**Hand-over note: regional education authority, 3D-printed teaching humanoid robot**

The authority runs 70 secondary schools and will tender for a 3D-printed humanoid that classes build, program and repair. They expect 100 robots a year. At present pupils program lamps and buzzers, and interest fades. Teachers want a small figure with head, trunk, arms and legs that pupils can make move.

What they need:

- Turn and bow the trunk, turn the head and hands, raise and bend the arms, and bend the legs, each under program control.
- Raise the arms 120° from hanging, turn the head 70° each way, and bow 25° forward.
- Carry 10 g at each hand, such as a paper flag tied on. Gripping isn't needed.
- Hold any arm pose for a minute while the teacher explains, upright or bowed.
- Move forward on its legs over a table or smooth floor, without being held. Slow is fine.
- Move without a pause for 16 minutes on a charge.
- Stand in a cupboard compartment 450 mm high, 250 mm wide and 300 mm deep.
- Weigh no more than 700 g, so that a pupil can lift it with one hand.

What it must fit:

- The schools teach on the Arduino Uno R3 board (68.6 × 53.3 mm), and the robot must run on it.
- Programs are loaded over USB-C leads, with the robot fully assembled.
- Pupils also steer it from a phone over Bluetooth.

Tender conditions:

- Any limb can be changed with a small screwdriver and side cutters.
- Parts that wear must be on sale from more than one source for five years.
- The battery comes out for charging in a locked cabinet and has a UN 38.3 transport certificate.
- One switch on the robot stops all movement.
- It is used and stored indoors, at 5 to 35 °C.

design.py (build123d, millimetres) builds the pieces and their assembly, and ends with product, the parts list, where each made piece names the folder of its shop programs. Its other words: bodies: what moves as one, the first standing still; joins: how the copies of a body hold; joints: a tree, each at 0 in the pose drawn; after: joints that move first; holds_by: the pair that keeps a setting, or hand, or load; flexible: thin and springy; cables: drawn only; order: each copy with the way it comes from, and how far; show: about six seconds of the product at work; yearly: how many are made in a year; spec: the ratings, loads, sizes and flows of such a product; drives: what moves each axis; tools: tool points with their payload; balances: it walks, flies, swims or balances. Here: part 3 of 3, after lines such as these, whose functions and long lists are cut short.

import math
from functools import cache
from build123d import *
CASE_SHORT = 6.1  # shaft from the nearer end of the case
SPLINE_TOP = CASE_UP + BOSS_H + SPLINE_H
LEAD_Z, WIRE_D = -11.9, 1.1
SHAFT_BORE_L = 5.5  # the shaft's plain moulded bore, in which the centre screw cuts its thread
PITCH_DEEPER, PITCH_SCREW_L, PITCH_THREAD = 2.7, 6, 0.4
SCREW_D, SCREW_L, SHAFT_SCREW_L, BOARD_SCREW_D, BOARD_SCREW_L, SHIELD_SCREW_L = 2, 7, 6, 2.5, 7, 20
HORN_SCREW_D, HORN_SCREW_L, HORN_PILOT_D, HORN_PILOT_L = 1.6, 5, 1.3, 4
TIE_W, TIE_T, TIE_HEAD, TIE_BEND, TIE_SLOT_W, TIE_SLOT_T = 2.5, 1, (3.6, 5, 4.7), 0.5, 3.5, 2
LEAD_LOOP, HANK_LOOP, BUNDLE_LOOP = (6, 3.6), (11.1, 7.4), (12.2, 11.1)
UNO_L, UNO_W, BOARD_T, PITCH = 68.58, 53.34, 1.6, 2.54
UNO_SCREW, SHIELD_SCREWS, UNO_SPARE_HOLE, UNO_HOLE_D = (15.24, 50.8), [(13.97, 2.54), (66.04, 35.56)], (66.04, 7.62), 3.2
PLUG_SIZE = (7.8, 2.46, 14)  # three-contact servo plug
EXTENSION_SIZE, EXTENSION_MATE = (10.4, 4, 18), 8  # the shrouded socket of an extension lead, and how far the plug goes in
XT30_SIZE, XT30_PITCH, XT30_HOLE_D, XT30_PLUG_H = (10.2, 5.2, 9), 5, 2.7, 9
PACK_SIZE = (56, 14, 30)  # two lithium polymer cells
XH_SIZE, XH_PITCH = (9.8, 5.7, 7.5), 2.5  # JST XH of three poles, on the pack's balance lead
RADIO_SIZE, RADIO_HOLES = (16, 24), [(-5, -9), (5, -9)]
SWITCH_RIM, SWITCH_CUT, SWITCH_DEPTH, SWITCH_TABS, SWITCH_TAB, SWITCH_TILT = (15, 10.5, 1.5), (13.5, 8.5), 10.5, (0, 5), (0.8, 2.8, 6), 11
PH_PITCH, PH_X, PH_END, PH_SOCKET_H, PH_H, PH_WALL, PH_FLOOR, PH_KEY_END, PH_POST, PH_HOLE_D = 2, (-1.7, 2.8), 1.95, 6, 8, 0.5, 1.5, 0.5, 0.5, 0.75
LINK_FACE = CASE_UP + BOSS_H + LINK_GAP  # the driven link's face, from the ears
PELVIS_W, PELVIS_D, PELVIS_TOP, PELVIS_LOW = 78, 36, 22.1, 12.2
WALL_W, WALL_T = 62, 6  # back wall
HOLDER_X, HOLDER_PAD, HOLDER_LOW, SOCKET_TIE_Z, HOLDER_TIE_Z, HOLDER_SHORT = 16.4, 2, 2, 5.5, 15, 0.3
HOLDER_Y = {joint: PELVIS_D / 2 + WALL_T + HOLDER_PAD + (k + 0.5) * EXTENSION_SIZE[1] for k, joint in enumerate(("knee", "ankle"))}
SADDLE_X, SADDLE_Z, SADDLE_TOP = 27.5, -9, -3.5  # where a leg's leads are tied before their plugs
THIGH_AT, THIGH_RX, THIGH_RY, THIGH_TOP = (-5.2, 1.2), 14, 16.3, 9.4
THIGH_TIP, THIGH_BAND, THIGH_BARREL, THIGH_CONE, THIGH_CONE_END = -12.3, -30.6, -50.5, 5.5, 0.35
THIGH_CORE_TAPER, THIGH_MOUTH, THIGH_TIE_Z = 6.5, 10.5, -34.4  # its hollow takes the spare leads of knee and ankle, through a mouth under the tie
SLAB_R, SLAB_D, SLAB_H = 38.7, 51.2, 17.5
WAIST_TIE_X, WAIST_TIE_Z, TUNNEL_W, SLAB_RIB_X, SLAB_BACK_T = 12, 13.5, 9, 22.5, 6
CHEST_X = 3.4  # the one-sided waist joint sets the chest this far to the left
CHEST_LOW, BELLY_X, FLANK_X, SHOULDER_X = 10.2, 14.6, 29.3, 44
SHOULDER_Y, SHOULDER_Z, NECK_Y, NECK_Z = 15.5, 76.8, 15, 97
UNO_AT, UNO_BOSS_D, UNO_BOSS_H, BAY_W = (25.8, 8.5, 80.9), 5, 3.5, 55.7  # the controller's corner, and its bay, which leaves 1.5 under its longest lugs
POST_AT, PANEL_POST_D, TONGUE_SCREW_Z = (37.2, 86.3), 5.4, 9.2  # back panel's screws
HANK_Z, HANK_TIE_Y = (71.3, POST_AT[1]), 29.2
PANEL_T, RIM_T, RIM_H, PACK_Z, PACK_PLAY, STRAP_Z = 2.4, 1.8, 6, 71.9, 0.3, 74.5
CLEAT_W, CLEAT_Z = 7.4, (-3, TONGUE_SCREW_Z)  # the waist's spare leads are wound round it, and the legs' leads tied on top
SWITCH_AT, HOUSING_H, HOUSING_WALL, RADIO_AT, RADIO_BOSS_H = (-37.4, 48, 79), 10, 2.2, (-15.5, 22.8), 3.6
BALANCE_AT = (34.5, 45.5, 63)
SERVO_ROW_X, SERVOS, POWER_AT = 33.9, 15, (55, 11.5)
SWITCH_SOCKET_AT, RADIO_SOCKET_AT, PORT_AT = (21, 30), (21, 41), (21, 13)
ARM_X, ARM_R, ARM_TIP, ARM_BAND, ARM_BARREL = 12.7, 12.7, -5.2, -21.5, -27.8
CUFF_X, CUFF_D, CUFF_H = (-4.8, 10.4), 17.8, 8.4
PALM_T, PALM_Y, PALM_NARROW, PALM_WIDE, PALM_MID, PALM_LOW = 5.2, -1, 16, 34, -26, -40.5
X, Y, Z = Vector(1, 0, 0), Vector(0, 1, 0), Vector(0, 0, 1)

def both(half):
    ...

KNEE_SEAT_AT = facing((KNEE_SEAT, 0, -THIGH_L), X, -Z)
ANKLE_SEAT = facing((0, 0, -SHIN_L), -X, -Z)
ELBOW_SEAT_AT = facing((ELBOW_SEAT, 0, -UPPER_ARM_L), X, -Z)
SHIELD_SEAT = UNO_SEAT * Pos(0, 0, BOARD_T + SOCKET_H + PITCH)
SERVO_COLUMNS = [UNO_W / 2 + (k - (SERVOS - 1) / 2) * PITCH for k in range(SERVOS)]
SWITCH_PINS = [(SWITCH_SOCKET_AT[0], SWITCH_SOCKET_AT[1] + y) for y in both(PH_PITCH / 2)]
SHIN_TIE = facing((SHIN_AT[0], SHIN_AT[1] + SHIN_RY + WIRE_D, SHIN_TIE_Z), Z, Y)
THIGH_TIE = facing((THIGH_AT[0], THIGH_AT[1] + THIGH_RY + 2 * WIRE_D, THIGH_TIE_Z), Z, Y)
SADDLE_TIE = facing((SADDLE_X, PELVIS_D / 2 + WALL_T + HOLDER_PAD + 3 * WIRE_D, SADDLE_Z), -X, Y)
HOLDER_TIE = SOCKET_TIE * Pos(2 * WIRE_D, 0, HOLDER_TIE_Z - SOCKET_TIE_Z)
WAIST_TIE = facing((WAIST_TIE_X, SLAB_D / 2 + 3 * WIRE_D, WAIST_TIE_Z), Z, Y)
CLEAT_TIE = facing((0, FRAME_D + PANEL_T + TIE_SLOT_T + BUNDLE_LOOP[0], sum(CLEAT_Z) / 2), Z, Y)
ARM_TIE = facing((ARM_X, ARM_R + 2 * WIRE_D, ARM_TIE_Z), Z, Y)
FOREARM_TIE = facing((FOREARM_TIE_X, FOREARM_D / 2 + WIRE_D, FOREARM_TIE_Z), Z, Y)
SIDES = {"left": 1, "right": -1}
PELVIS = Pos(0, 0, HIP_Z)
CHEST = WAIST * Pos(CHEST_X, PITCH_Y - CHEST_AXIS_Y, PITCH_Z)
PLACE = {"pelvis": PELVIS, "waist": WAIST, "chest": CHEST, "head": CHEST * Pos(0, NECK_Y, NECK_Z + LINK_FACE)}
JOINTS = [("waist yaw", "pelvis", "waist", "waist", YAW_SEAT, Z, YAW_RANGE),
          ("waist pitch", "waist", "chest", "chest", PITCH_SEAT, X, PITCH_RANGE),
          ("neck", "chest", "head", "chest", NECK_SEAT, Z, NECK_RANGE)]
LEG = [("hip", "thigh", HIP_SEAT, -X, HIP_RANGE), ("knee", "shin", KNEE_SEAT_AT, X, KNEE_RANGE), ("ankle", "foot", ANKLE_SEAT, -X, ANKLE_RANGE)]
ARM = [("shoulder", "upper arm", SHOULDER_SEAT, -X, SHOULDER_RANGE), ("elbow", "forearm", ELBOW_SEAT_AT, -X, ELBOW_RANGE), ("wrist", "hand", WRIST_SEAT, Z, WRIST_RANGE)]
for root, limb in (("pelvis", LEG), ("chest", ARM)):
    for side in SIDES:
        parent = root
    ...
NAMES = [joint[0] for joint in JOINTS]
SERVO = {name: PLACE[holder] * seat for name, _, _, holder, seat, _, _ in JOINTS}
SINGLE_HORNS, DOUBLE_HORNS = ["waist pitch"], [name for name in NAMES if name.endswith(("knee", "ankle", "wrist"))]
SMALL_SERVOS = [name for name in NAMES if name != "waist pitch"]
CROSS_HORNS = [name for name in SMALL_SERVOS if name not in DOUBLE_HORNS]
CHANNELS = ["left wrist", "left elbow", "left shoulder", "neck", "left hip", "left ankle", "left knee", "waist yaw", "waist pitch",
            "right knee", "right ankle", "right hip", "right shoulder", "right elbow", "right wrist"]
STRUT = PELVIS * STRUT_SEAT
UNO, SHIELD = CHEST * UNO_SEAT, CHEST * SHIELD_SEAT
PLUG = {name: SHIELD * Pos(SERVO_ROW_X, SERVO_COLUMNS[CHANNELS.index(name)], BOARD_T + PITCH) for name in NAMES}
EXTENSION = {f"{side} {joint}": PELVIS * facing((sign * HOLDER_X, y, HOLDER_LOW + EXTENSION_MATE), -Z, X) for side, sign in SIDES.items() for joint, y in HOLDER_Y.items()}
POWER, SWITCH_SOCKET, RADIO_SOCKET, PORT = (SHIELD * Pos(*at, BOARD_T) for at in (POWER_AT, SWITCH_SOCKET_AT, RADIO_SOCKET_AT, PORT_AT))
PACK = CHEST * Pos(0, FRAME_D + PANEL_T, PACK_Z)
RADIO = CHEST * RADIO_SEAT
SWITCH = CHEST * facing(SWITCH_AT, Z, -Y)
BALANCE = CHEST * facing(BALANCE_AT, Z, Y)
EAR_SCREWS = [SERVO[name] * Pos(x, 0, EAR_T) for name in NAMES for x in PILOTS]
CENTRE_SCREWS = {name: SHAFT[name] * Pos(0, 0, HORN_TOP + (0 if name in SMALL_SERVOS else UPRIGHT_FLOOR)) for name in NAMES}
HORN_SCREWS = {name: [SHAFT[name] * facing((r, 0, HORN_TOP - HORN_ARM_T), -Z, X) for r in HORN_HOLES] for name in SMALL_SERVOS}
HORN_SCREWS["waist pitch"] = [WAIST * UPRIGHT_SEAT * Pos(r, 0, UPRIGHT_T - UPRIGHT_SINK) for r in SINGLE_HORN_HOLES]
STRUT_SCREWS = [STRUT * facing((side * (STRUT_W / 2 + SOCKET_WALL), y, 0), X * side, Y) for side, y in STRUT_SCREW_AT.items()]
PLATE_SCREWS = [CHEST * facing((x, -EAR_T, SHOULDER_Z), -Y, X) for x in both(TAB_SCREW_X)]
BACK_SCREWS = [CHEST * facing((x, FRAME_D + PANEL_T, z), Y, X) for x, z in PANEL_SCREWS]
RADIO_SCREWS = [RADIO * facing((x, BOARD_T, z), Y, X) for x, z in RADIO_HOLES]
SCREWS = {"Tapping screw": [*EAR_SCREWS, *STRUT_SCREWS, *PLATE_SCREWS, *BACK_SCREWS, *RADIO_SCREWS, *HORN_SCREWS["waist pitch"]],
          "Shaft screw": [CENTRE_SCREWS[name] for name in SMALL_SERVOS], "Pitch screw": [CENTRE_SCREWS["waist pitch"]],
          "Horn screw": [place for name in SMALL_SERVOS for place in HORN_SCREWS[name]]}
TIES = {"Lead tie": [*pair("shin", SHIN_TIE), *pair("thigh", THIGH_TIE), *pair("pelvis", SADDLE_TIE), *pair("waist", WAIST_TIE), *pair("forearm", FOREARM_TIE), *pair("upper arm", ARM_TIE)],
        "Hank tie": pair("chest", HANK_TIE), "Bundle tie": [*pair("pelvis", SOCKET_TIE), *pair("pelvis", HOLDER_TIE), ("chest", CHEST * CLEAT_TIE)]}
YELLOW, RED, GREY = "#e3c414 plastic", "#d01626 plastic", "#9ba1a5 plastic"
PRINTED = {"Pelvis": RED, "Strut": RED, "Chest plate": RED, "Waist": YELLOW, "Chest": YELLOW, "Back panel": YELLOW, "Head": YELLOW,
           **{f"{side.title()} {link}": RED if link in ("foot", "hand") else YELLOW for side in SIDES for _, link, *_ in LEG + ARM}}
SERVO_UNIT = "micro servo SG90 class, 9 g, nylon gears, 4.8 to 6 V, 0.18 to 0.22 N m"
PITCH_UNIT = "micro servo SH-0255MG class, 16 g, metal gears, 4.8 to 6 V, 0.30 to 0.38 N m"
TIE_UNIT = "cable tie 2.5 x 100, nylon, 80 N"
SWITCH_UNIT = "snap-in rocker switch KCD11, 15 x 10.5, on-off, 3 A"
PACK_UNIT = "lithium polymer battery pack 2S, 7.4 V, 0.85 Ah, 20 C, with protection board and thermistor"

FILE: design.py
def point(place, *at):
    return [round(v, 3) for v in (place * Pos(*at)).position]


def way(place, vector):
    return [round(v, 5) for v in (place * Pos(vector)).position - place.position]


def link_of(body):
    return f"{body.capitalize()}-1"


def of(piece, joint):
    return f"{piece}-{NAMES.index(joint) + 1}"


def servo_of(joint):
    """Case and output."""
    return [f"Servo {part}-{SMALL_SERVOS.index(joint) + 1}" if joint in SMALL_SERVOS else f"Pitch servo {part}-1" for part in ("case", "output")]


def horn_of(joint):
    kinds = {"Cross": CROSS_HORNS, "Double": DOUBLE_HORNS, "Single": SINGLE_HORNS}
    return next(f"{kind} horn-{names.index(joint) + 1}" for kind, names in kinds.items() if joint in names)


def screws(places):
    """The copies of the screws that stand at these places."""
    return [f"{kind}-{k + 1}" for kind, all_places in SCREWS.items() for k, place in enumerate(all_places) if any(place is one for one in places)]


def ear_screws(joint):
    return screws(EAR_SCREWS[2 * NAMES.index(joint):][:2])


def centre_screw(joint):
    return screws([CENTRE_SCREWS[joint]])


HEADERS = ["Header 6-1", "Header 8-1", "Header 8-2", "Header 10-1"]
SOCKETS = ["Servo header-1", "Power socket-1", "Switch socket-1", "Signal socket-1", "Signal socket-2", "Diode-1"]  # the diode is soldered on with them
SPACERS, LONG_SCREWS = ([f"{piece}-{k + 1}" for k in range(len(SHIELD_SCREWS))] for piece in ("Spacer", "Shield screw"))
EXTENSION_SOCKETS = [f"Extension socket-{k + 1}" for k in range(len(EXTENSION))]
EXTENSION_PLUGS = [f"Servo plug-{SERVOS + k + 1}" for k in range(len(EXTENSION))]
TIED_ON = {f"{kind}-{k + 1}": body for kind, ties in TIES.items() for k, (body, _) in enumerate(ties)}
SOCKET_TIES, BACK_TIE = ["Bundle tie-1", "Bundle tie-2"], "Bundle tie-5"
DRIVEN = {name: moves if holder == on else on for name, on, moves, holder, *_ in JOINTS}  # the body that holds a joint's horn
BODIES = {body: [link_of(body)] for body in PLACE}
for name, _, _, holder, *_ in JOINTS:
    BODIES[holder] += [servo_of(name)[0], *ear_screws(name)]
    BODIES[DRIVEN[name]] += [servo_of(name)[1], horn_of(name), *centre_screw(name), *screws(HORN_SCREWS[name])]
for tie, body in TIED_ON.items():
    BODIES[body].append(tie)
BODIES["pelvis"] += ["Strut-1", *screws(STRUT_SCREWS), *EXTENSION_SOCKETS, *EXTENSION_PLUGS]
BODIES["chest"] += ["Chest plate-1", "Back panel-1", "Controller-1", "Servo shield-1", "Power plug-1", "Switch plug-1", "Radio plug-1", "Battery pack-1",
                    "Balance plug-1", "Battery strap-1", "Radio-1", "Power switch-1", "USB adapter-1", "Board screw-1", *HEADERS, *SOCKETS, *SPACERS, *LONG_SCREWS,
                    *screws(PLATE_SCREWS + BACK_SCREWS + RADIO_SCREWS), *[of("Servo plug", name) for name in NAMES]]
BODIES["rocker"] = ["Switch rocker-1"]


def put(copies, place, vector, travel=30):
    return {"put": copies, "from": way(place, vector), "travel": travel}


def fit_servo(joint):
    """Servo into its window, and the ear screws."""
    return [put(servo_of(joint), SERVO[joint], Z), put(ear_screws(joint), SERVO[joint], Z)]


def with_horn(body, joint):
    """A link, its horn into the pocket, and the horn's two screws."""
    return [{"put": [link_of(body)]}, put([horn_of(joint)], SERVO[joint], -Z), put(screws(HORN_SCREWS[joint]), SERVO[joint], -Z)]


def hang(body, joint, *steps):
    """A link is built aside and pushed onto its spline; then the centre screw."""
    return [{"group": body, "steps": [*with_horn(body, joint), *steps]}, put([f"@{body}"], SERVO[joint], Z), put(centre_screw(joint), SERVO[joint], Z, 60)]


def tied(*bodies):
    return {"put": [tie for tie, body in TIED_ON.items() if body in bodies and tie not in (*SOCKET_TIES, BACK_TIE)], "in_place": "tied"}


def limb_steps(side, limb):
    """A leg or an arm is built aside, from its upper link outward, and then hung on the trunk."""
    (root, upper, *_), (middle, lower, *_), (last, end, *_) = [(f"{side} {joint}", f"{side} {link}") for joint, link, *_ in limb]
    return hang(upper, root, *fit_servo(middle), *hang(lower, middle, *fit_servo(last), *hang(end, last)), tied(lower, upper))


ORDER = [
    *with_horn("pelvis", "waist yaw"),
    put(["Strut-1"], STRUT, Y),
    *[put(screws([place]), place, Z) for place in STRUT_SCREWS],
    *fit_servo("left hip"), *fit_servo("right hip"),
    put(EXTENSION_SOCKETS[::2], PELVIS, Y), put(EXTENSION_SOCKETS[1::2], PELVIS, Y), {"put": SOCKET_TIES, "in_place": "tied"},
    {"group": "waist", "steps": [{"put": ["Waist-1"]}, *fit_servo("waist yaw")]},
    put(["@waist"], PELVIS, Z), put(centre_screw("waist yaw"), PELVIS, -Z),
    *limb_steps("left", LEG), *limb_steps("right", LEG), put(EXTENSION_PLUGS, PELVIS, -Z), tied("pelvis", "waist"),
    {"group": "chest", "steps": [
        {"put": ["Chest-1"]},
        put(["Controller-1"], CHEST, Y), put(["Board screw-1"], CHEST, Y), put(["USB adapter-1"], CHEST, Z),
        put(["Chest plate-1"], CHEST, -Y), put(screws(PLATE_SCREWS), CHEST, -Y),
        *fit_servo("waist pitch"), put([horn_of("waist pitch")], SERVO["waist pitch"], Z),
        *fit_servo("neck"), *fit_servo("left shoulder"), *fit_servo("right shoulder"),
        {"group": "shield", "steps": [{"put": ["Servo shield-1"]}, put(HEADERS, SHIELD, -Z), put(SOCKETS, SHIELD, Z)]},
        put(SPACERS, CHEST, Y), put(["@shield"], CHEST, Y), put(LONG_SCREWS, CHEST, Y)]},
    put(["@chest"], CHEST, Z, 50), put(centre_screw("waist pitch"), CHEST, -X), put(screws(HORN_SCREWS["waist pitch"]), CHEST, -X),
    *limb_steps("left", ARM), *limb_steps("right", ARM), *hang("head", "neck"), tied("chest"),
    {"group": "back", "steps": [
        {"put": ["Back panel-1"]},
        put(["Power switch-1", "Switch rocker-1"], CHEST, Z), put(["Radio-1"], CHEST, Y), put(screws(RADIO_SCREWS), CHEST, Y)]},
    put(["@back"], CHEST, Y), put(screws(BACK_SCREWS), CHEST, Y), put(["Switch plug-1", "Radio plug-1"], CHEST, Y),
    *[put([of("Servo plug", name)], CHEST, Y) for name in CHANNELS], {"put": [BACK_TIE], "in_place": "tied"},
    put(["Battery pack-1", "Balance plug-1"], CHEST, Y),
    {"put": ["Battery strap-1"], "in_place": "threaded"}, put(["Power plug-1"], CHEST, Y),
]


# ================================================================ wiring
LANE, PACK_WIRE_D, SWITCH_WIRE_D = 1.4, 2, 1.2  # leads lie this far apart; 18 and 26 AWG
BEND_R, WINDING = 4.2, 1.2  # a lead's bend, and how far a hank rises in a turn
HANK_R, CLEAT_R = (3.9, 5), 4.3  # a hank's inner and outer layer, and the layer round the cleat
FIRST_LANE_X = -3  # the lower leads climb the back to the right of this, clear of the fingers at the pack's plug
PLUG_TOP = (SHIELD_SEAT * Pos(SERVO_ROW_X, 0, BOARD_T + PITCH + PLUG_SIZE[2])).position
LEG_LAYER, ARM_LAYER = {"knee": 2, "ankle": 1, "hip": 0}, {"elbow": 1, "wrist": 0}  # under a tie, counted from its head


def run(body, sign, *stations):
    """Stations of a cable in a link's own frame, each a place and a heading; sign -1 takes them to the robot's right."""
    flip = lambda v: Vector(v) - (1 - sign) * Vector(v).X * X
    return [[body, point(PLACE[body], *flip(at)), way(PLACE[body], flip(heading).normalized())] for at, heading in stations]


def end(body, place, at, heading):
    return [[body, point(place, *at), way(place, heading)]]


UP, DOWN, BACK, FORE, IN, OUT = Z, -Z, Y, -Y, -X, X


def corner(at, into, out, radius=BEND_R):
    """A quarter turn that cuts this corner."""
    into, out = Vector(into).normalized(), Vector(out).normalized()
    return [(Vector(at) - into * radius, into), (Vector(at) + (out - into) * radius * (1 - math.sqrt(0.5)), into + out), (Vector(at) + out * radius, out)]


def under(tie, layer=0, aside=0, going=1):
    """A lead's straight passage under a tie."""
    return [((tie * Pos(-(layer + 0.5) * WIRE_D, aside, going * z)).position, Plane(tie).z_dir * going) for z in both(TIE_W / 2)]


def hank(x, y, ends, radius, side, going, turns):
    """Whole turns round two posts, one above the other; the lead comes and leaves along one side."""
    stations = []
    for half in range(2 * turns):
        for step in range(5):
            sin, cos = math.sin(step * math.pi / 4), math.cos(step * math.pi / 4)
            stations.append(((x + side * radius * cos, y + (half + step / 4) * WINDING / 2, ends[going > 0] + going * radius * sin), (-side * sin, 0, going * cos)))
        side, going = -side, -going
    return stations + [((x + side * radius, y + turns * WINDING, ends[going > 0]), (0, 0, going))]


def curl(seat):
    """A lead that leaves its case downward turns back and up."""
    x, _, z = (seat * Pos(CASE_SHORT, 0, LEAD_Z)).position
    return corner((x, 0, z - BEND_R), DOWN, BACK)[1:] + corner((x, 2 * BEND_R + WIRE_D, z - BEND_R), BACK, UP)

def stowed(radius, y, half_turns, aside, rise, layer):
    """Spare lead goes in at the thigh's mouth, round in its hollow, and out and up to the tie."""
    x, high, out = THIGH_AT[0], THIGH_BARREL + THIGH_MOUTH - 2 - 1.5 * (1 - layer), THIGH_TIE.position.Y - (layer + 0.5) * WIRE_D
    angles = [step * math.pi / 4 for step in range(4 * half_turns + 1)]
    climb = rise / angles[-1]
    turns = [((x + radius * math.cos(a), y - radius * math.sin(a), high - rise + climb * a), (-math.sin(a), -math.cos(a), climb / radius)) for a in angles]
    return corner((x + aside, out + WIRE_D, high - rise), UP, FORE) + turns + corner((x - aside / 6, out, high), (0.3, 1, 0), UP)[:2]


def leg_lead(side, joint):
    """Up the back of the leg, with its spare in the thigh, and in a loop past the hip to its extension's socket."""
    sign, layer, x = SIDES[side], LEG_LAYER[joint] - 1, THIGH_AT[0]
    thigh, shin = f"{side} thigh", f"{side} shin"
    if joint == "ankle":
        stations = run(shin, sign, *curl(ANKLE_SEAT), ((4, 16, -46), (-0.8, 0, 1)), *under(SHIN_TIE), ((-7, 23, -6), (-0.3, 0.2, 1)))
        stations += run(thigh, sign, *stowed(HANK_R[0], 9, 1, 2.5, 1.5, layer))
    else:
        stations = run(thigh, sign, *curl(KNEE_SEAT_AT), ((-12, 18, -69), (0.5, 0.4, 1)), *stowed(6, -1.5, 3, 4, 5.5, layer))
    stations += run(thigh, sign, *under(THIGH_TIE, layer), ((x + 4 + layer, 33 - layer * LANE, -22 + layer), (0.3, 1, 0.4)))
    stations += run("pelvis", sign, ((48, 49 - layer * LANE, -10), (-0.6, 0, 0.6)), ((39, 36 - layer * LANE, SADDLE_Z + 1 + layer * LANE), (-0.4, -1, -0.1)), *under(SADDLE_TIE, layer + 1))
    return stations + run("pelvis", sign, *corner((HOLDER_X, HOLDER_Y[joint], SADDLE_Z), (-1, 0.5 - 0.3 * layer, 0), UP))


def on_the_holder(side, joint):
    """The hip's lead runs taut under the pelvis's wall, inboard of the thigh's swing, and through the saddle's tie; its spare hangs in a bow under the holder.
    An extension's turns down out of its socket, and is folded up again under the holder's tie."""
    x, y = HOLDER_X, HOLDER_TIE.position.Y
    if joint == "hip":
        low = -PELVIS_LOW - WIRE_D
        return run("pelvis", SIDES[side], ((SADDLE_X, 5, low + 1), (0.1, 1, -0.4)), ((SADDLE_X + 1.5, PELVIS_D / 2, low), (0.35, 1, 0)),
                   ((WALL_W / 2 + 2, PELVIS_D / 2 + WALL_T + 1.5, low + 0.5), (0.1, 1, 0.5)), *under(SADDLE_TIE),
                   ((x + 3, y - 1, SADDLE_Z - 4), (-0.6, 1, -0.5)), ((x - 2, y + 7, SADDLE_Z), (-0.3, 0, 1)), ((x - 3.3, y - WIRE_D / 2, SOCKET_TIE_Z - TIE_W), UP), *under(HOLDER_TIE, 0, 3.3))
    fold, top = HANK_R[joint == "ankle"], Vector(x, HOLDER_Y[joint], PELVIS_TOP + {"knee": 2.5, "ankle": 5}[joint])
    low = Vector(x, y - 1.5 * WIRE_D, HOLDER_TIE_Z - TIE_W / 2 - fold)
    across = Vector(fold, low.Y - top.Y).normalized()
    return run("pelvis", SIDES[side], *corner(top, UP, across, HANK_R[0]), *corner(top + across * 2 * HANK_R[0], across, DOWN, HANK_R[0])[1:], *under(HOLDER_TIE, 1, -fold, -1),
               *corner(low + OUT * fold, DOWN, IN, fold)[1:], *corner(low + IN * fold, IN, UP, fold)[1:2], *under(HOLDER_TIE, 1, fold))


def past_the_waist(side, joint):
    """In a loop that lets the waist turn, under the slab's tie, in a bow that lets the chest lean, and under the cleat's tie."""
    sign, layer = SIDES[side], LEG_LAYER[joint]
    aside, (x, more) = sign * LANE * (2.5 - layer), {"hip": (14.3, 1), "ankle": (11, -1.2), "knee": (12.7, 0)}[joint]
    return (on_the_holder(side, joint) + run("pelvis", sign, ((x, 42 + more, 24), (0, 1, 0.8)), ((x, 52.5 + more, 32), UP))
            + run("waist", sign, ((x, 35.5 + more, 5.5), (0, -1, 0.35)), *under(WAIST_TIE, layer), ((WAIST_TIE_X + (1 - layer) * LANE, 35.5 + more, 22), (0, 1, 0.5)))
            + run("chest", 1, ((2 * aside - CHEST_X / 2, 66.5 + sign / 2, -12), (-0.03 * aside, 0, 1)), ((1.3 * aside, 58, -4.5), (-0.03 * aside, -1, 0.35)), *under(CLEAT_TIE, 0.5, -aside))
            + up_the_back(f"{side} {joint}"))


def up_the_back(joint):
    """Up behind the radio, and in to the plug."""
    lane_x = FIRST_LANE_X - (CHANNELS.index(joint) - CHANNELS.index("left hip")) * LANE
    side = (plug_of(joint) - lane_x) / 4
    return run("chest", 1, ((lane_x, 48.5, 27), UP), ((plug_of(joint) - side, 45, PLUG_TOP.Z - 2.5), (0.2 * side, -0.8, 1)))


def plug_of(joint):
    return UNO_AT[0] - SERVO_COLUMNS[CHANNELS.index(joint)]


def round_the_panel(joint, sign, lane):
    """Down between chest and panel, round the panel's edge, and over the nearer plugs."""
    edge, high = 31 + lane * LANE, PLUG_TOP.Y + 5.5 + lane * LANE
    return run("chest", sign, ((edge + (2 if lane < 2 else 0), (28, 31.5, 30, 26.5)[lane], 57), (-0.4 if lane < 2 else 0, 0, -1)), ((edge, 38, PLUG_TOP.Z + 1), (-0.2, 1, -0.2)), ((sign * plug_of(joint) + 6.5, high, PLUG_TOP.Z), IN))


def arm_lead(side, joint):
    """Up the back of the arm, in a loop past the shoulder, and under the hank's tie; the elbow's has one turn to spare, the shoulder's three."""
    sign, lane = SIDES[side], {"wrist": 0, "elbow": 1, "shoulder": 2}[joint]
    arm, forearm = f"{side} upper arm", f"{side} forearm"
    x, radius = POST_AT[0], HANK_R[joint == "wrist"]
    if joint == "shoulder":
        y = HANK_TIE_Y - 2.5 * WINDING
        stations = run("chest", sign, ((SHOULDER_X + LEAD_Z, SHOULDER_Y + 5.3, SHOULDER_Z + CASE_SHORT + 5.2), BACK), ((x - radius, y, HANK_Z[1] - 4.5), DOWN), *hank(x, y, HANK_Z, radius, -1, -1, 3))
    else:
        y = HANK_TIE_Y + (0.2 + 1.3 * lane) * WINDING
        if joint == "wrist":
            stations = run(forearm, sign, ((0, 16.2, -31), (0.1, 0, 1)), *under(FOREARM_TIE), ((1, 29, -8), (-0.2, 1, 0.6)))
            stations += run(arm, sign, ((17, 39, -44), (-0.3, -0.6, 1)))
        else:
            stations = run(arm, sign, *curl(ELBOW_SEAT_AT), ((7, 13.3, -42), (0.5, 0.1, 1)))
        stations += run(arm, sign, *under(ARM_TIE, ARM_LAYER[joint]), ((ARM_X + 2 + lane * LANE, 29 - lane, -14), (0.1, 1, 0.5)))
        stations += run("chest", sign, ((63 + lane * LANE, 54.5 - 1.5 * lane, SHOULDER_Z + 2 + lane * LANE), (-0.7, -0.1, 1)), ((54, 37, HANK_Z[1] + lane), (-0.8, -1, 0)),
                        *corner((x + radius, y, HANK_Z[1] - 0.5 + lane), IN, DOWN), *hank(x, y, HANK_Z, radius, 1, -1, lane))
    return stations + round_the_panel(f"{side} {joint}", sign, lane)


CLEAT_Y = CLEAT_TIE.position.Y - BUNDLE_LOOP[0] + TIE_T  # the lowest turn on the cleat
NECK_TURN = HANK_TIE_Y - 2.5 * WINDING
ROUTES = {
    **{f"{side} {joint}": leg_lead(side, joint) for side in SIDES for joint in HOLDER_Y},
    **{f"{side} hip": past_the_waist(side, "hip") for side in SIDES},
    **{f"{side} {joint}": arm_lead(side, joint) for side in SIDES for joint, *_ in ARM},
    "waist yaw": run("waist", -1, *corner((0, 29, 6.8), BACK, OUT), *corner((WAIST_TIE_X - WIRE_D, SLAB_D / 2 + 1.5 * WIRE_D, 6.8), (1, -0.3, 0), UP), *under(WAIST_TIE, 1, WIRE_D), ((6.5, 36, 22), (-0.3, 1, 0.5)))
                 + run("chest", 1, ((-9, 63, -13), UP), ((-7, 53, -6.5), (0.3, -1, 0.3)), ((-CLEAT_R, CLEAT_Y + 4 * WINDING, 1), UP), *hank(0, CLEAT_Y + 4 * WINDING, CLEAT_Z, CLEAT_R, -1, 1, 2))
                 + up_the_back("waist yaw"),
    "waist pitch": run("chest", 1, ((10, 33, -1.5), (0, 1, -0.7)), ((6, CLEAT_Y - 1.5, -6.5), (-1, 0.5, -0.6)), *corner((-CLEAT_R, CLEAT_Y, CLEAT_Z[0] - CLEAT_R - 0.8), IN, UP),
                       *hank(0, CLEAT_Y, CLEAT_Z, CLEAT_R, -1, 1, 3)) + up_the_back("waist pitch"),
    "neck": run("chest", 1, *corner((0, NECK_TURN, NECK_Z + LEAD_Z), BACK, OUT), *corner((POST_AT[0] - HANK_R[1], NECK_TURN, NECK_Z + LEAD_Z), OUT, DOWN),
                *hank(POST_AT[0], NECK_TURN, HANK_Z, HANK_R[1], -1, -1, 2)) + round_the_panel("neck", 1, 3),
}
LEAD_OUT = {name: LEAD_Z - (0 if name in SMALL_SERVOS else PITCH_DEEPER) for name in NAMES}
SERVO_LEADS = [end(holder, SERVO[name], (CASE_SHORT - 1.5, 0, LEAD_OUT[name]), X) + end(holder, SERVO[name], (CASE_SHORT, 0, LEAD_OUT[name]), X) + ROUTES[name]
               + (end("pelvis", EXTENSION[name], (0, 0, PLUG_SIZE[2]), -Z) if name in EXTENSION else end("chest", PLUG[name], (0, 0, PLUG_SIZE[2]), -Z))
               for name, _, _, holder, *_ in JOINTS]
EXTENSION_LEADS = [end("pelvis", place, (0, 0, EXTENSION_MATE - EXTENSION_SIZE[2]), -Z) + past_the_waist(*name.split()) + end("chest", PLUG[name], (0, 0, PLUG_SIZE[2]), -Z)
                   for name, place in EXTENSION.items()]
PACK_WIRES = [end("chest", PACK, (14.5 + side * 1.2, 12.5, -PACK_SIZE[2] / 2), -Z) + run("chest", 1, ((14.5 + side * 1.2, 54.5 + side * 1.5, 37 - side * 2), DOWN))
              + end("chest", POWER, (side * XT30_PITCH / 2, 0, XT30_SIZE[2] + XT30_PLUG_H), -Z) for side in (-1, 1)]
BALANCE_LEAD = end("chest", PACK, (PACK_SIZE[0] / 2, 9, 11), X) + run("chest", 1, ((BALANCE_AT[0] + 2, BALANCE_AT[1], PACK_Z + 5), DOWN)) + end("chest", BALANCE, (0, 0, XH_SIZE[2]), -Z)


def into_socket(at):
    """The switch's and the radio's leads come over the panel's spine and dip under the pack."""
    return run("chest", 1, *corner((SHIELD_SEAT * Pos(*at, BOARD_T + PH_H + BEND_R)).position, (1, 0, 1), FORE))


SWITCH_WIRES = [end("chest", SWITCH, (tab, 0, -SWITCH_DEPTH - SWITCH_TAB[2]), -Z)
                + run("chest", 1, ((-31, 42 - 2 * k, 52.3 + LANE * k), (1, -0.4, 0)), ((-15, 38 - k, 52.3 + LANE * k), (1, -0.3, 0.05))) + into_socket(pin)
                for k, (tab, pin) in enumerate(zip(SWITCH_TABS, SWITCH_PINS))]
RADIO_LEAD = (end("chest", RADIO, (0, BOARD_T + 2.2, RADIO_SIZE[1] / 2), Z)
              + run("chest", 1, ((-33, 43, RADIO_AT[1] + 6), (0, -0.3, 1)), ((-27, 37.2, 46), (0.2, 0, 1)), ((-23.5, 37, 51.5), (0.9, -0.15, 1))) + into_socket(RADIO_SOCKET_AT))

# No foot lifts. Trunk and arms lean back on the strut, which takes weight off the soles and holds the heading: once under way, a step gains about 28 mm.
REST = {name: 0 for name in NAMES}


def bent(side, hip, knee):
    """A bent leg with its sole level."""
    return {f"{side} hip": hip, f"{side} knee": knee, f"{side} ankle": knee - hip}


def walking(turn):
    """The trunk leans back and turns over one foot, and the head looks ahead."""
    return {**REST, "waist pitch": -12, "waist yaw": turn, "neck": -turn, **{f"{side} {joint}": angle for side in SIDES for joint, angle in (("shoulder", -40), ("elbow", 30))}}


def reach(ahead, behind):
    """Both knees give, and the lighter foot slides forward."""
    return {**walking(30 * SIDES[ahead]), **bent(ahead, 24, 10), **bent(behind, 10, 20)}


def pull(ahead, behind):
    """The front leg straightens under the weight, and draws the robot after it."""
    return {**walking(30 * SIDES[behind]), **bent(ahead, 6, 0), **bent(behind, -2, 15)}


def wave(to, other):
    """It sways and turns to one side, and raises the other arm."""
    return {**REST, **bent(to, 15, 36), "neck": 50 * SIDES[to], "waist yaw": 25 * SIDES[to],
            f"{other} shoulder": 125, f"{other} elbow": 45, f"{other} wrist": 70 * SIDES[to], f"{to} shoulder": -20, f"{to} elbow": 30}


product = {
    "name": "AppBot V4 3D-printed humanoid robot",
    "yearly": 100,
    "pieces": {
        **{name: {"folder": name.lower().replace(" ", "_"), "material": "PLA", "finish": finish} for name, finish in PRINTED.items()},
        "Servo shield": {"folder": "servo_shield", "material": "FR4", "finish": "black plastic"},
        # Motor, gears, potentiometer and driver count in the case's grams
        "Servo case": {"bought": SERVO_UNIT, "material": "pa6, glass-filled", "finish": GREY, "grams": 8.3},
        "Servo output": {"bought": SERVO_UNIT, "material": "pom", "finish": GREY, "grams": 0.5},
        "Pitch servo case": {"bought": PITCH_UNIT, "material": "pa6, glass-filled", "finish": GREY, "grams": 14.9},
        "Pitch servo output": {"bought": PITCH_UNIT, "material": "brass", "finish": GREY, "grams": 0.9,
                               "threads": [{"male": False, "d": SCREW_D, "pitch": PITCH_THREAD, "from": [0, 0, SPLINE_TOP], "to": [0, 0, SPLINE_TOP - SHAFT_BORE_L]}]},
        "Cross horn": {"bought": "servo horn, four arms, 21-tooth 4.8 mm spline, its long arms clipped to 17 mm over the tips, two holes opened to 1.3", "material": "pom", "finish": GREY, "grams": 0.3},
        "Double horn": {"bought": "servo horn, two arms, 21-tooth 4.8 mm spline, clipped to 17 mm over the tips, two holes opened to 1.3", "material": "pom", "finish": GREY, "grams": 0.25},
        "Single horn": {"bought": "servo horn, one arm, 21-tooth 4.8 mm spline, two holes opened to 1.6", "material": "pom", "finish": GREY, "grams": 0.25},
        "Tapping screw": {"bought": f"TAPPING {SCREW_D}x{SCREW_L}"},
        "Shaft screw": {"bought": f"TAPPING {SCREW_D}x{SHAFT_SCREW_L}"},
        "Pitch screw": {"bought": f"ISO7045 M{SCREW_D}x{PITCH_SCREW_L}"},  # with a drop of thread locker
        "Horn screw": {"bought": f"TAPPING {HORN_SCREW_D}x{HORN_SCREW_L}"},
        # One size of tie, which weighs 0.3 g before its tail is cut off
        **{kind: {"bought": TIE_UNIT, "material": "pa66", "finish": "black plastic", "grams": grams, "flexible": True} for kind, grams in zip(TIES, (0.13, 0.18, 0.2))},
        "Board screw": {"bought": f"TAPPING {BOARD_SCREW_D}x{BOARD_SCREW_L}"},
        "Shield screw": {"bought": f"TAPPING {BOARD_SCREW_D}x{SHIELD_SCREW_L}"},
        "Spacer": {"bought": "nylon spacer 4.5 x 2.7 x 11", "material": "pa66", "finish": "black plastic", "grams": 0.13},
        "USB adapter": {"bought": "angled USB adapter, type B plug to type C socket", "material": "abs", "finish": "black plastic", "grams": 4},
        "Controller": {"bought": "Arduino Uno R3 microcontroller board, 7 to 12 V", "material": "FR4", "finish": "#4b5054 plastic", "grams": 25},
        **{f"Header {count}": {"bought": f"shield pin strip, {count} pins at 2.54 mm, 3 A", "material": "pbt, glass-filled", "finish": "black plastic", "grams": 0.06 * count} for count in (6, 8, 10)},
        "Servo header": {"bought": "pin header 3x15, 2.54 mm pitch, straight, 3 A a pin", "material": "pbt, glass-filled", "finish": "black plastic", "grams": 2.7},
        "Servo plug": {"bought": "servo plug, 3 contacts, 2.54 mm pitch, 3 A, crimped on its lead", "material": "pbt, glass-filled", "finish": "black plastic", "grams": 0.4},
        "Extension socket": {"bought": "servo extension lead 200 mm, its shrouded socket, 3 pins, 3 A", "material": "pbt, glass-filled", "finish": "black plastic", "grams": 0.7},
        "Power socket": {"bought": "XT30 board socket, upright, 15 A", "material": "pa66", "finish": "#d9a400 plastic", "grams": 0.9},
        "Power plug": {"bought": "XT30 cable plug, 15 A", "material": "pa66", "finish": "#d9a400 plastic", "grams": 1},
        "Switch socket": {"bought": "JST PH board socket B2B-PH-K, 2 poles, 2 A", "material": "pa66", "finish": "black plastic", "grams": 0.1},
        "Switch plug": {"bought": "JST PH plug PHR-2, 2 poles, 2 A, crimped on the switch's wires", "material": "pa66", "finish": "black plastic", "grams": 0.1},
        "Signal socket": {"bought": "JST PH board socket B4B-PH-K, 4 poles, 2 A", "material": "pa66", "finish": "black plastic", "grams": 0.2},
        "Diode": {"bought": "Schottky diode 1N5819HW, SOD-123 case, 40 V, 1 A", "material": "epoxy", "finish": "black plastic", "grams": 0.01},
        "Radio plug": {"bought": "JST PH plug PHR-4, 4 poles, 2 A, crimped on the radio's lead", "material": "pa66", "finish": "black plastic", "grams": 0.2},
        "Battery pack": {"bought": PACK_UNIT, "material": "lithium polymer cells in shrink sleeve", "finish": "dark grey plastic", "grams": 48},
        "Balance plug": {"bought": "JST XH plug XHP-3, 3 poles, 3 A, crimped on the pack's balance lead", "material": "pa66", "finish": "white plastic", "grams": 0.3},
        "Battery strap": {"bought": "hook-and-loop strap 12 x 180", "material": "nylon webbing", "finish": "black fabric", "grams": 1.5, "flexible": True},
        "Radio": {"bought": "Bluetooth serial module, 5 V, 40 mA, with four-pin lead", "material": "FR4", "finish": "blue plastic", "grams": 3},
        "Power switch": {"bought": SWITCH_UNIT, "material": "pa66", "finish": "black plastic", "grams": 1.4},
        "Switch rocker": {"bought": SWITCH_UNIT, "material": "pa66", "finish": "black plastic", "grams": 0.5},
    },
    "bodies": BODIES,
    "joins": [
        # A horn is a light push fit on its spline, and the centre screw keeps it there
        *[[horn_of(name), servo_of(name)[1], "press"] for name in NAMES],
        *[[tie, "Back panel-1" if tie == BACK_TIE else link_of(body), "tie"] for tie, body in TIED_ON.items()],
        *[[SOCKET_TIES[k // len(HOLDER_Y)], socket, "tie"] for k, socket in enumerate(EXTENSION_SOCKETS)],
        # Plugs and pin strips hold by their sprung contacts, and all come off by hand
        *[[plug, socket, "press"] for plug, socket in zip(EXTENSION_PLUGS, EXTENSION_SOCKETS)],
        ["USB adapter-1", "Controller-1", "press"],
        *[[of("Servo plug", name), "Servo header-1", "press"] for name in NAMES],
        *[[part, "Controller-1", "press"] for part in HEADERS],
        ["Power plug-1", "Power socket-1", "press"],
        ["Switch plug-1", "Switch socket-1", "press"],
        ["Radio plug-1", "Signal socket-1", "press"],
        *[[part, "Servo shield-1", "solder"] for part in HEADERS + SOCKETS],
        ["Power switch-1", "Back panel-1", "snap"],
        # The strap closes on itself with hook and loop
        ["Battery strap-1", "Battery pack-1", "tie"],
        ["Battery strap-1", "Back panel-1", "tie"],
    ],
    "joints": [{"name": name, "type": "hinge", "on": on, "moves": moves, "at": point(SERVO[name], 0, 0, LINK_FACE), "axis": way(PLACE[on], axis), "range": list(travel),
                **({"after": {"right elbow": 45}} if name == "right wrist" else {})}  # the thumb needs the hand clear of the thigh for its last 20 degrees, by elbow or shoulder
               for name, on, moves, _, _, axis, travel in JOINTS]
              + [{"name": "power switch", "type": "hinge", "on": "chest", "moves": "rocker", "at": point(SWITCH, 0, 0, SWITCH_RIM[2] / 2), "axis": way(SWITCH, Y),
                  "range": [-2 * SWITCH_TILT, 0], "holds_by": ["Switch rocker-1", "Power switch-1"]}],
    # A 9 g servo stalls at 0.18 N m on 4.8 V, so at 0.21 on the 5.8 V rails, and holds a third of that for good; it turns 60 degrees in 0.1 s.
    # The hips need 0.06 to 0.07 in the mean and 0.15 at most to walk on a table or a smooth floor; on a mat they need 0.09, and must rest.
    # The waist pitch's servo stalls at 0.37 N m on 5.8 V, holds a third of that, and turns 60 degrees in 0.135 s.
    #   With the arms level as well it needs 0.21, which is 57 % of its stall: it rises from there, and holds it for seconds.
    "drives": [{"joint": name, "by": servo_of(name), **({"rated": 0.07, "peak": 0.21, "speed": 600} if name in SMALL_SERVOS else {"rated": 0.12, "peak": 0.37, "speed": 440})}
               for name in NAMES],
    "tools": [{"on": link_of(f"{side} hand"), "at": point(PLACE[f"{side} hand"], sign * (CUFF_X[1] - PALM_T), PALM_Y, PALM_LOW), "payload_kg": 0.01} for side, sign in SIDES.items()],
    "balances": True,  # It walks by sliding its soles, with the strut as a third foot, and cannot stand on one leg
    # Rails: pack 7.4 V (2S, 17 A at most) -> XT30 plug, 15 A -> 15 A fuse on the shield -> two transistors, which the rocker switch, also the stop, turns on.
    #   Two servo rails of 5.8 V, each from an 8 A step-down converter: eight servos on the first, seven on the second. A servo takes 0.2 A moving
    #   and 0.8 A starting or stalled, the waist pitch's 1.4 A, so 6.4 and 6.2 A at most, and 12 A from the pack. On a sagging pack the rails follow it, 0.2 V lower.
    #   Logic 5 V, 0.15 A, from the controller's regulator, which holds down to 6 V at VIN, behind a Schottky diode: controller, radio, I2C port.
    # Each servo holds its own motor driver and potentiometer, and has no brake. Its flat three-wire lead plugs onto the shield,
    #   in the order of CHANNELS, and takes its pulses from A0 to A2 and D2 to D13. The radio's four-wire lead goes to D0 and D1.
    #   The diode, its cathode to the radio, lets the radio pull D0 low but not hold it high, so USB has the pin while the radio is silent.
    # A3 reads the pack's voltage at the converters' enable pins, and the firmware pulls it low at 6.6 V to cut both rails; at 5.4 V they stop by themselves.
    #   There is no other sensor and no fan. The pack's thermistor is read by its own protection board.
    # The pack comes out to be charged, by its XT30 plug and its balance lead. The switch's wires carry 2 mA, and are soldered to its tabs.
    # Sketches go in by the USB-C socket behind the neck, with the head on.
    # The radio's socket and the I2C port take the same plug, and both have ground on pin 1 and 5 V on pin 2, with their signals on 3 and 4.
    # The servo plugs have no key: with the supply in the middle, one that is turned round does no harm.
    # The knees' and ankles' own leads of 250 end on the pelvis, where nothing flexes, in extensions of 200. Every lead is drawn at its whole length:
    #   what is spare lies in the thighs, on and under the holders, and round the three cleats. A tie grips it on each side of every loop, so no pull reaches a plug.
    "cables": [
        *[{"d": WIRE_D, "cores": 3, "finish": "brown plastic, flat three-core ribbon cable", "through": lead} for lead in SERVO_LEADS + EXTENSION_LEADS],
        *[{"d": PACK_WIRE_D, "finish": f"{colour} rubber", "through": wire} for colour, wire in zip(("black", "red"), PACK_WIRES)],
        *[{"d": SWITCH_WIRE_D, "finish": "red rubber", "through": wire} for wire in SWITCH_WIRES],
        {"d": WIRE_D, "finish": "grey plastic", "through": RADIO_LEAD},
        {"d": WIRE_D, "cores": 3, "finish": "red plastic, flat three-core ribbon cable", "through": BALANCE_LEAD},
    ],
    "order": ORDER,
    "show": [
        *[{"move": move, "seconds": 0.6} for ahead, behind in (("right", "left"), ("left", "right")) for move in (reach(ahead, behind), pull(ahead, behind))],
        {"move": wave("left", "right"), "seconds": 1},
        {"move": wave("right", "left"), "seconds": 1.2},
        {"move": {**REST, "waist pitch": 20, "left shoulder": -15, "left elbow": 75, "left wrist": -60, "right shoulder": -35, "right elbow": 10}, "seconds": 0.9},
        {"move": REST, "seconds": 0.8},
    ],
    # Power and hours are for all fifteen servos moving without a pause, down to the firmware's stop; the pack holds 6.3 Wh.
    "spec": {"grams": 530, "volts": 7.4, "watts": 20, "run_hours": 0.27},
}
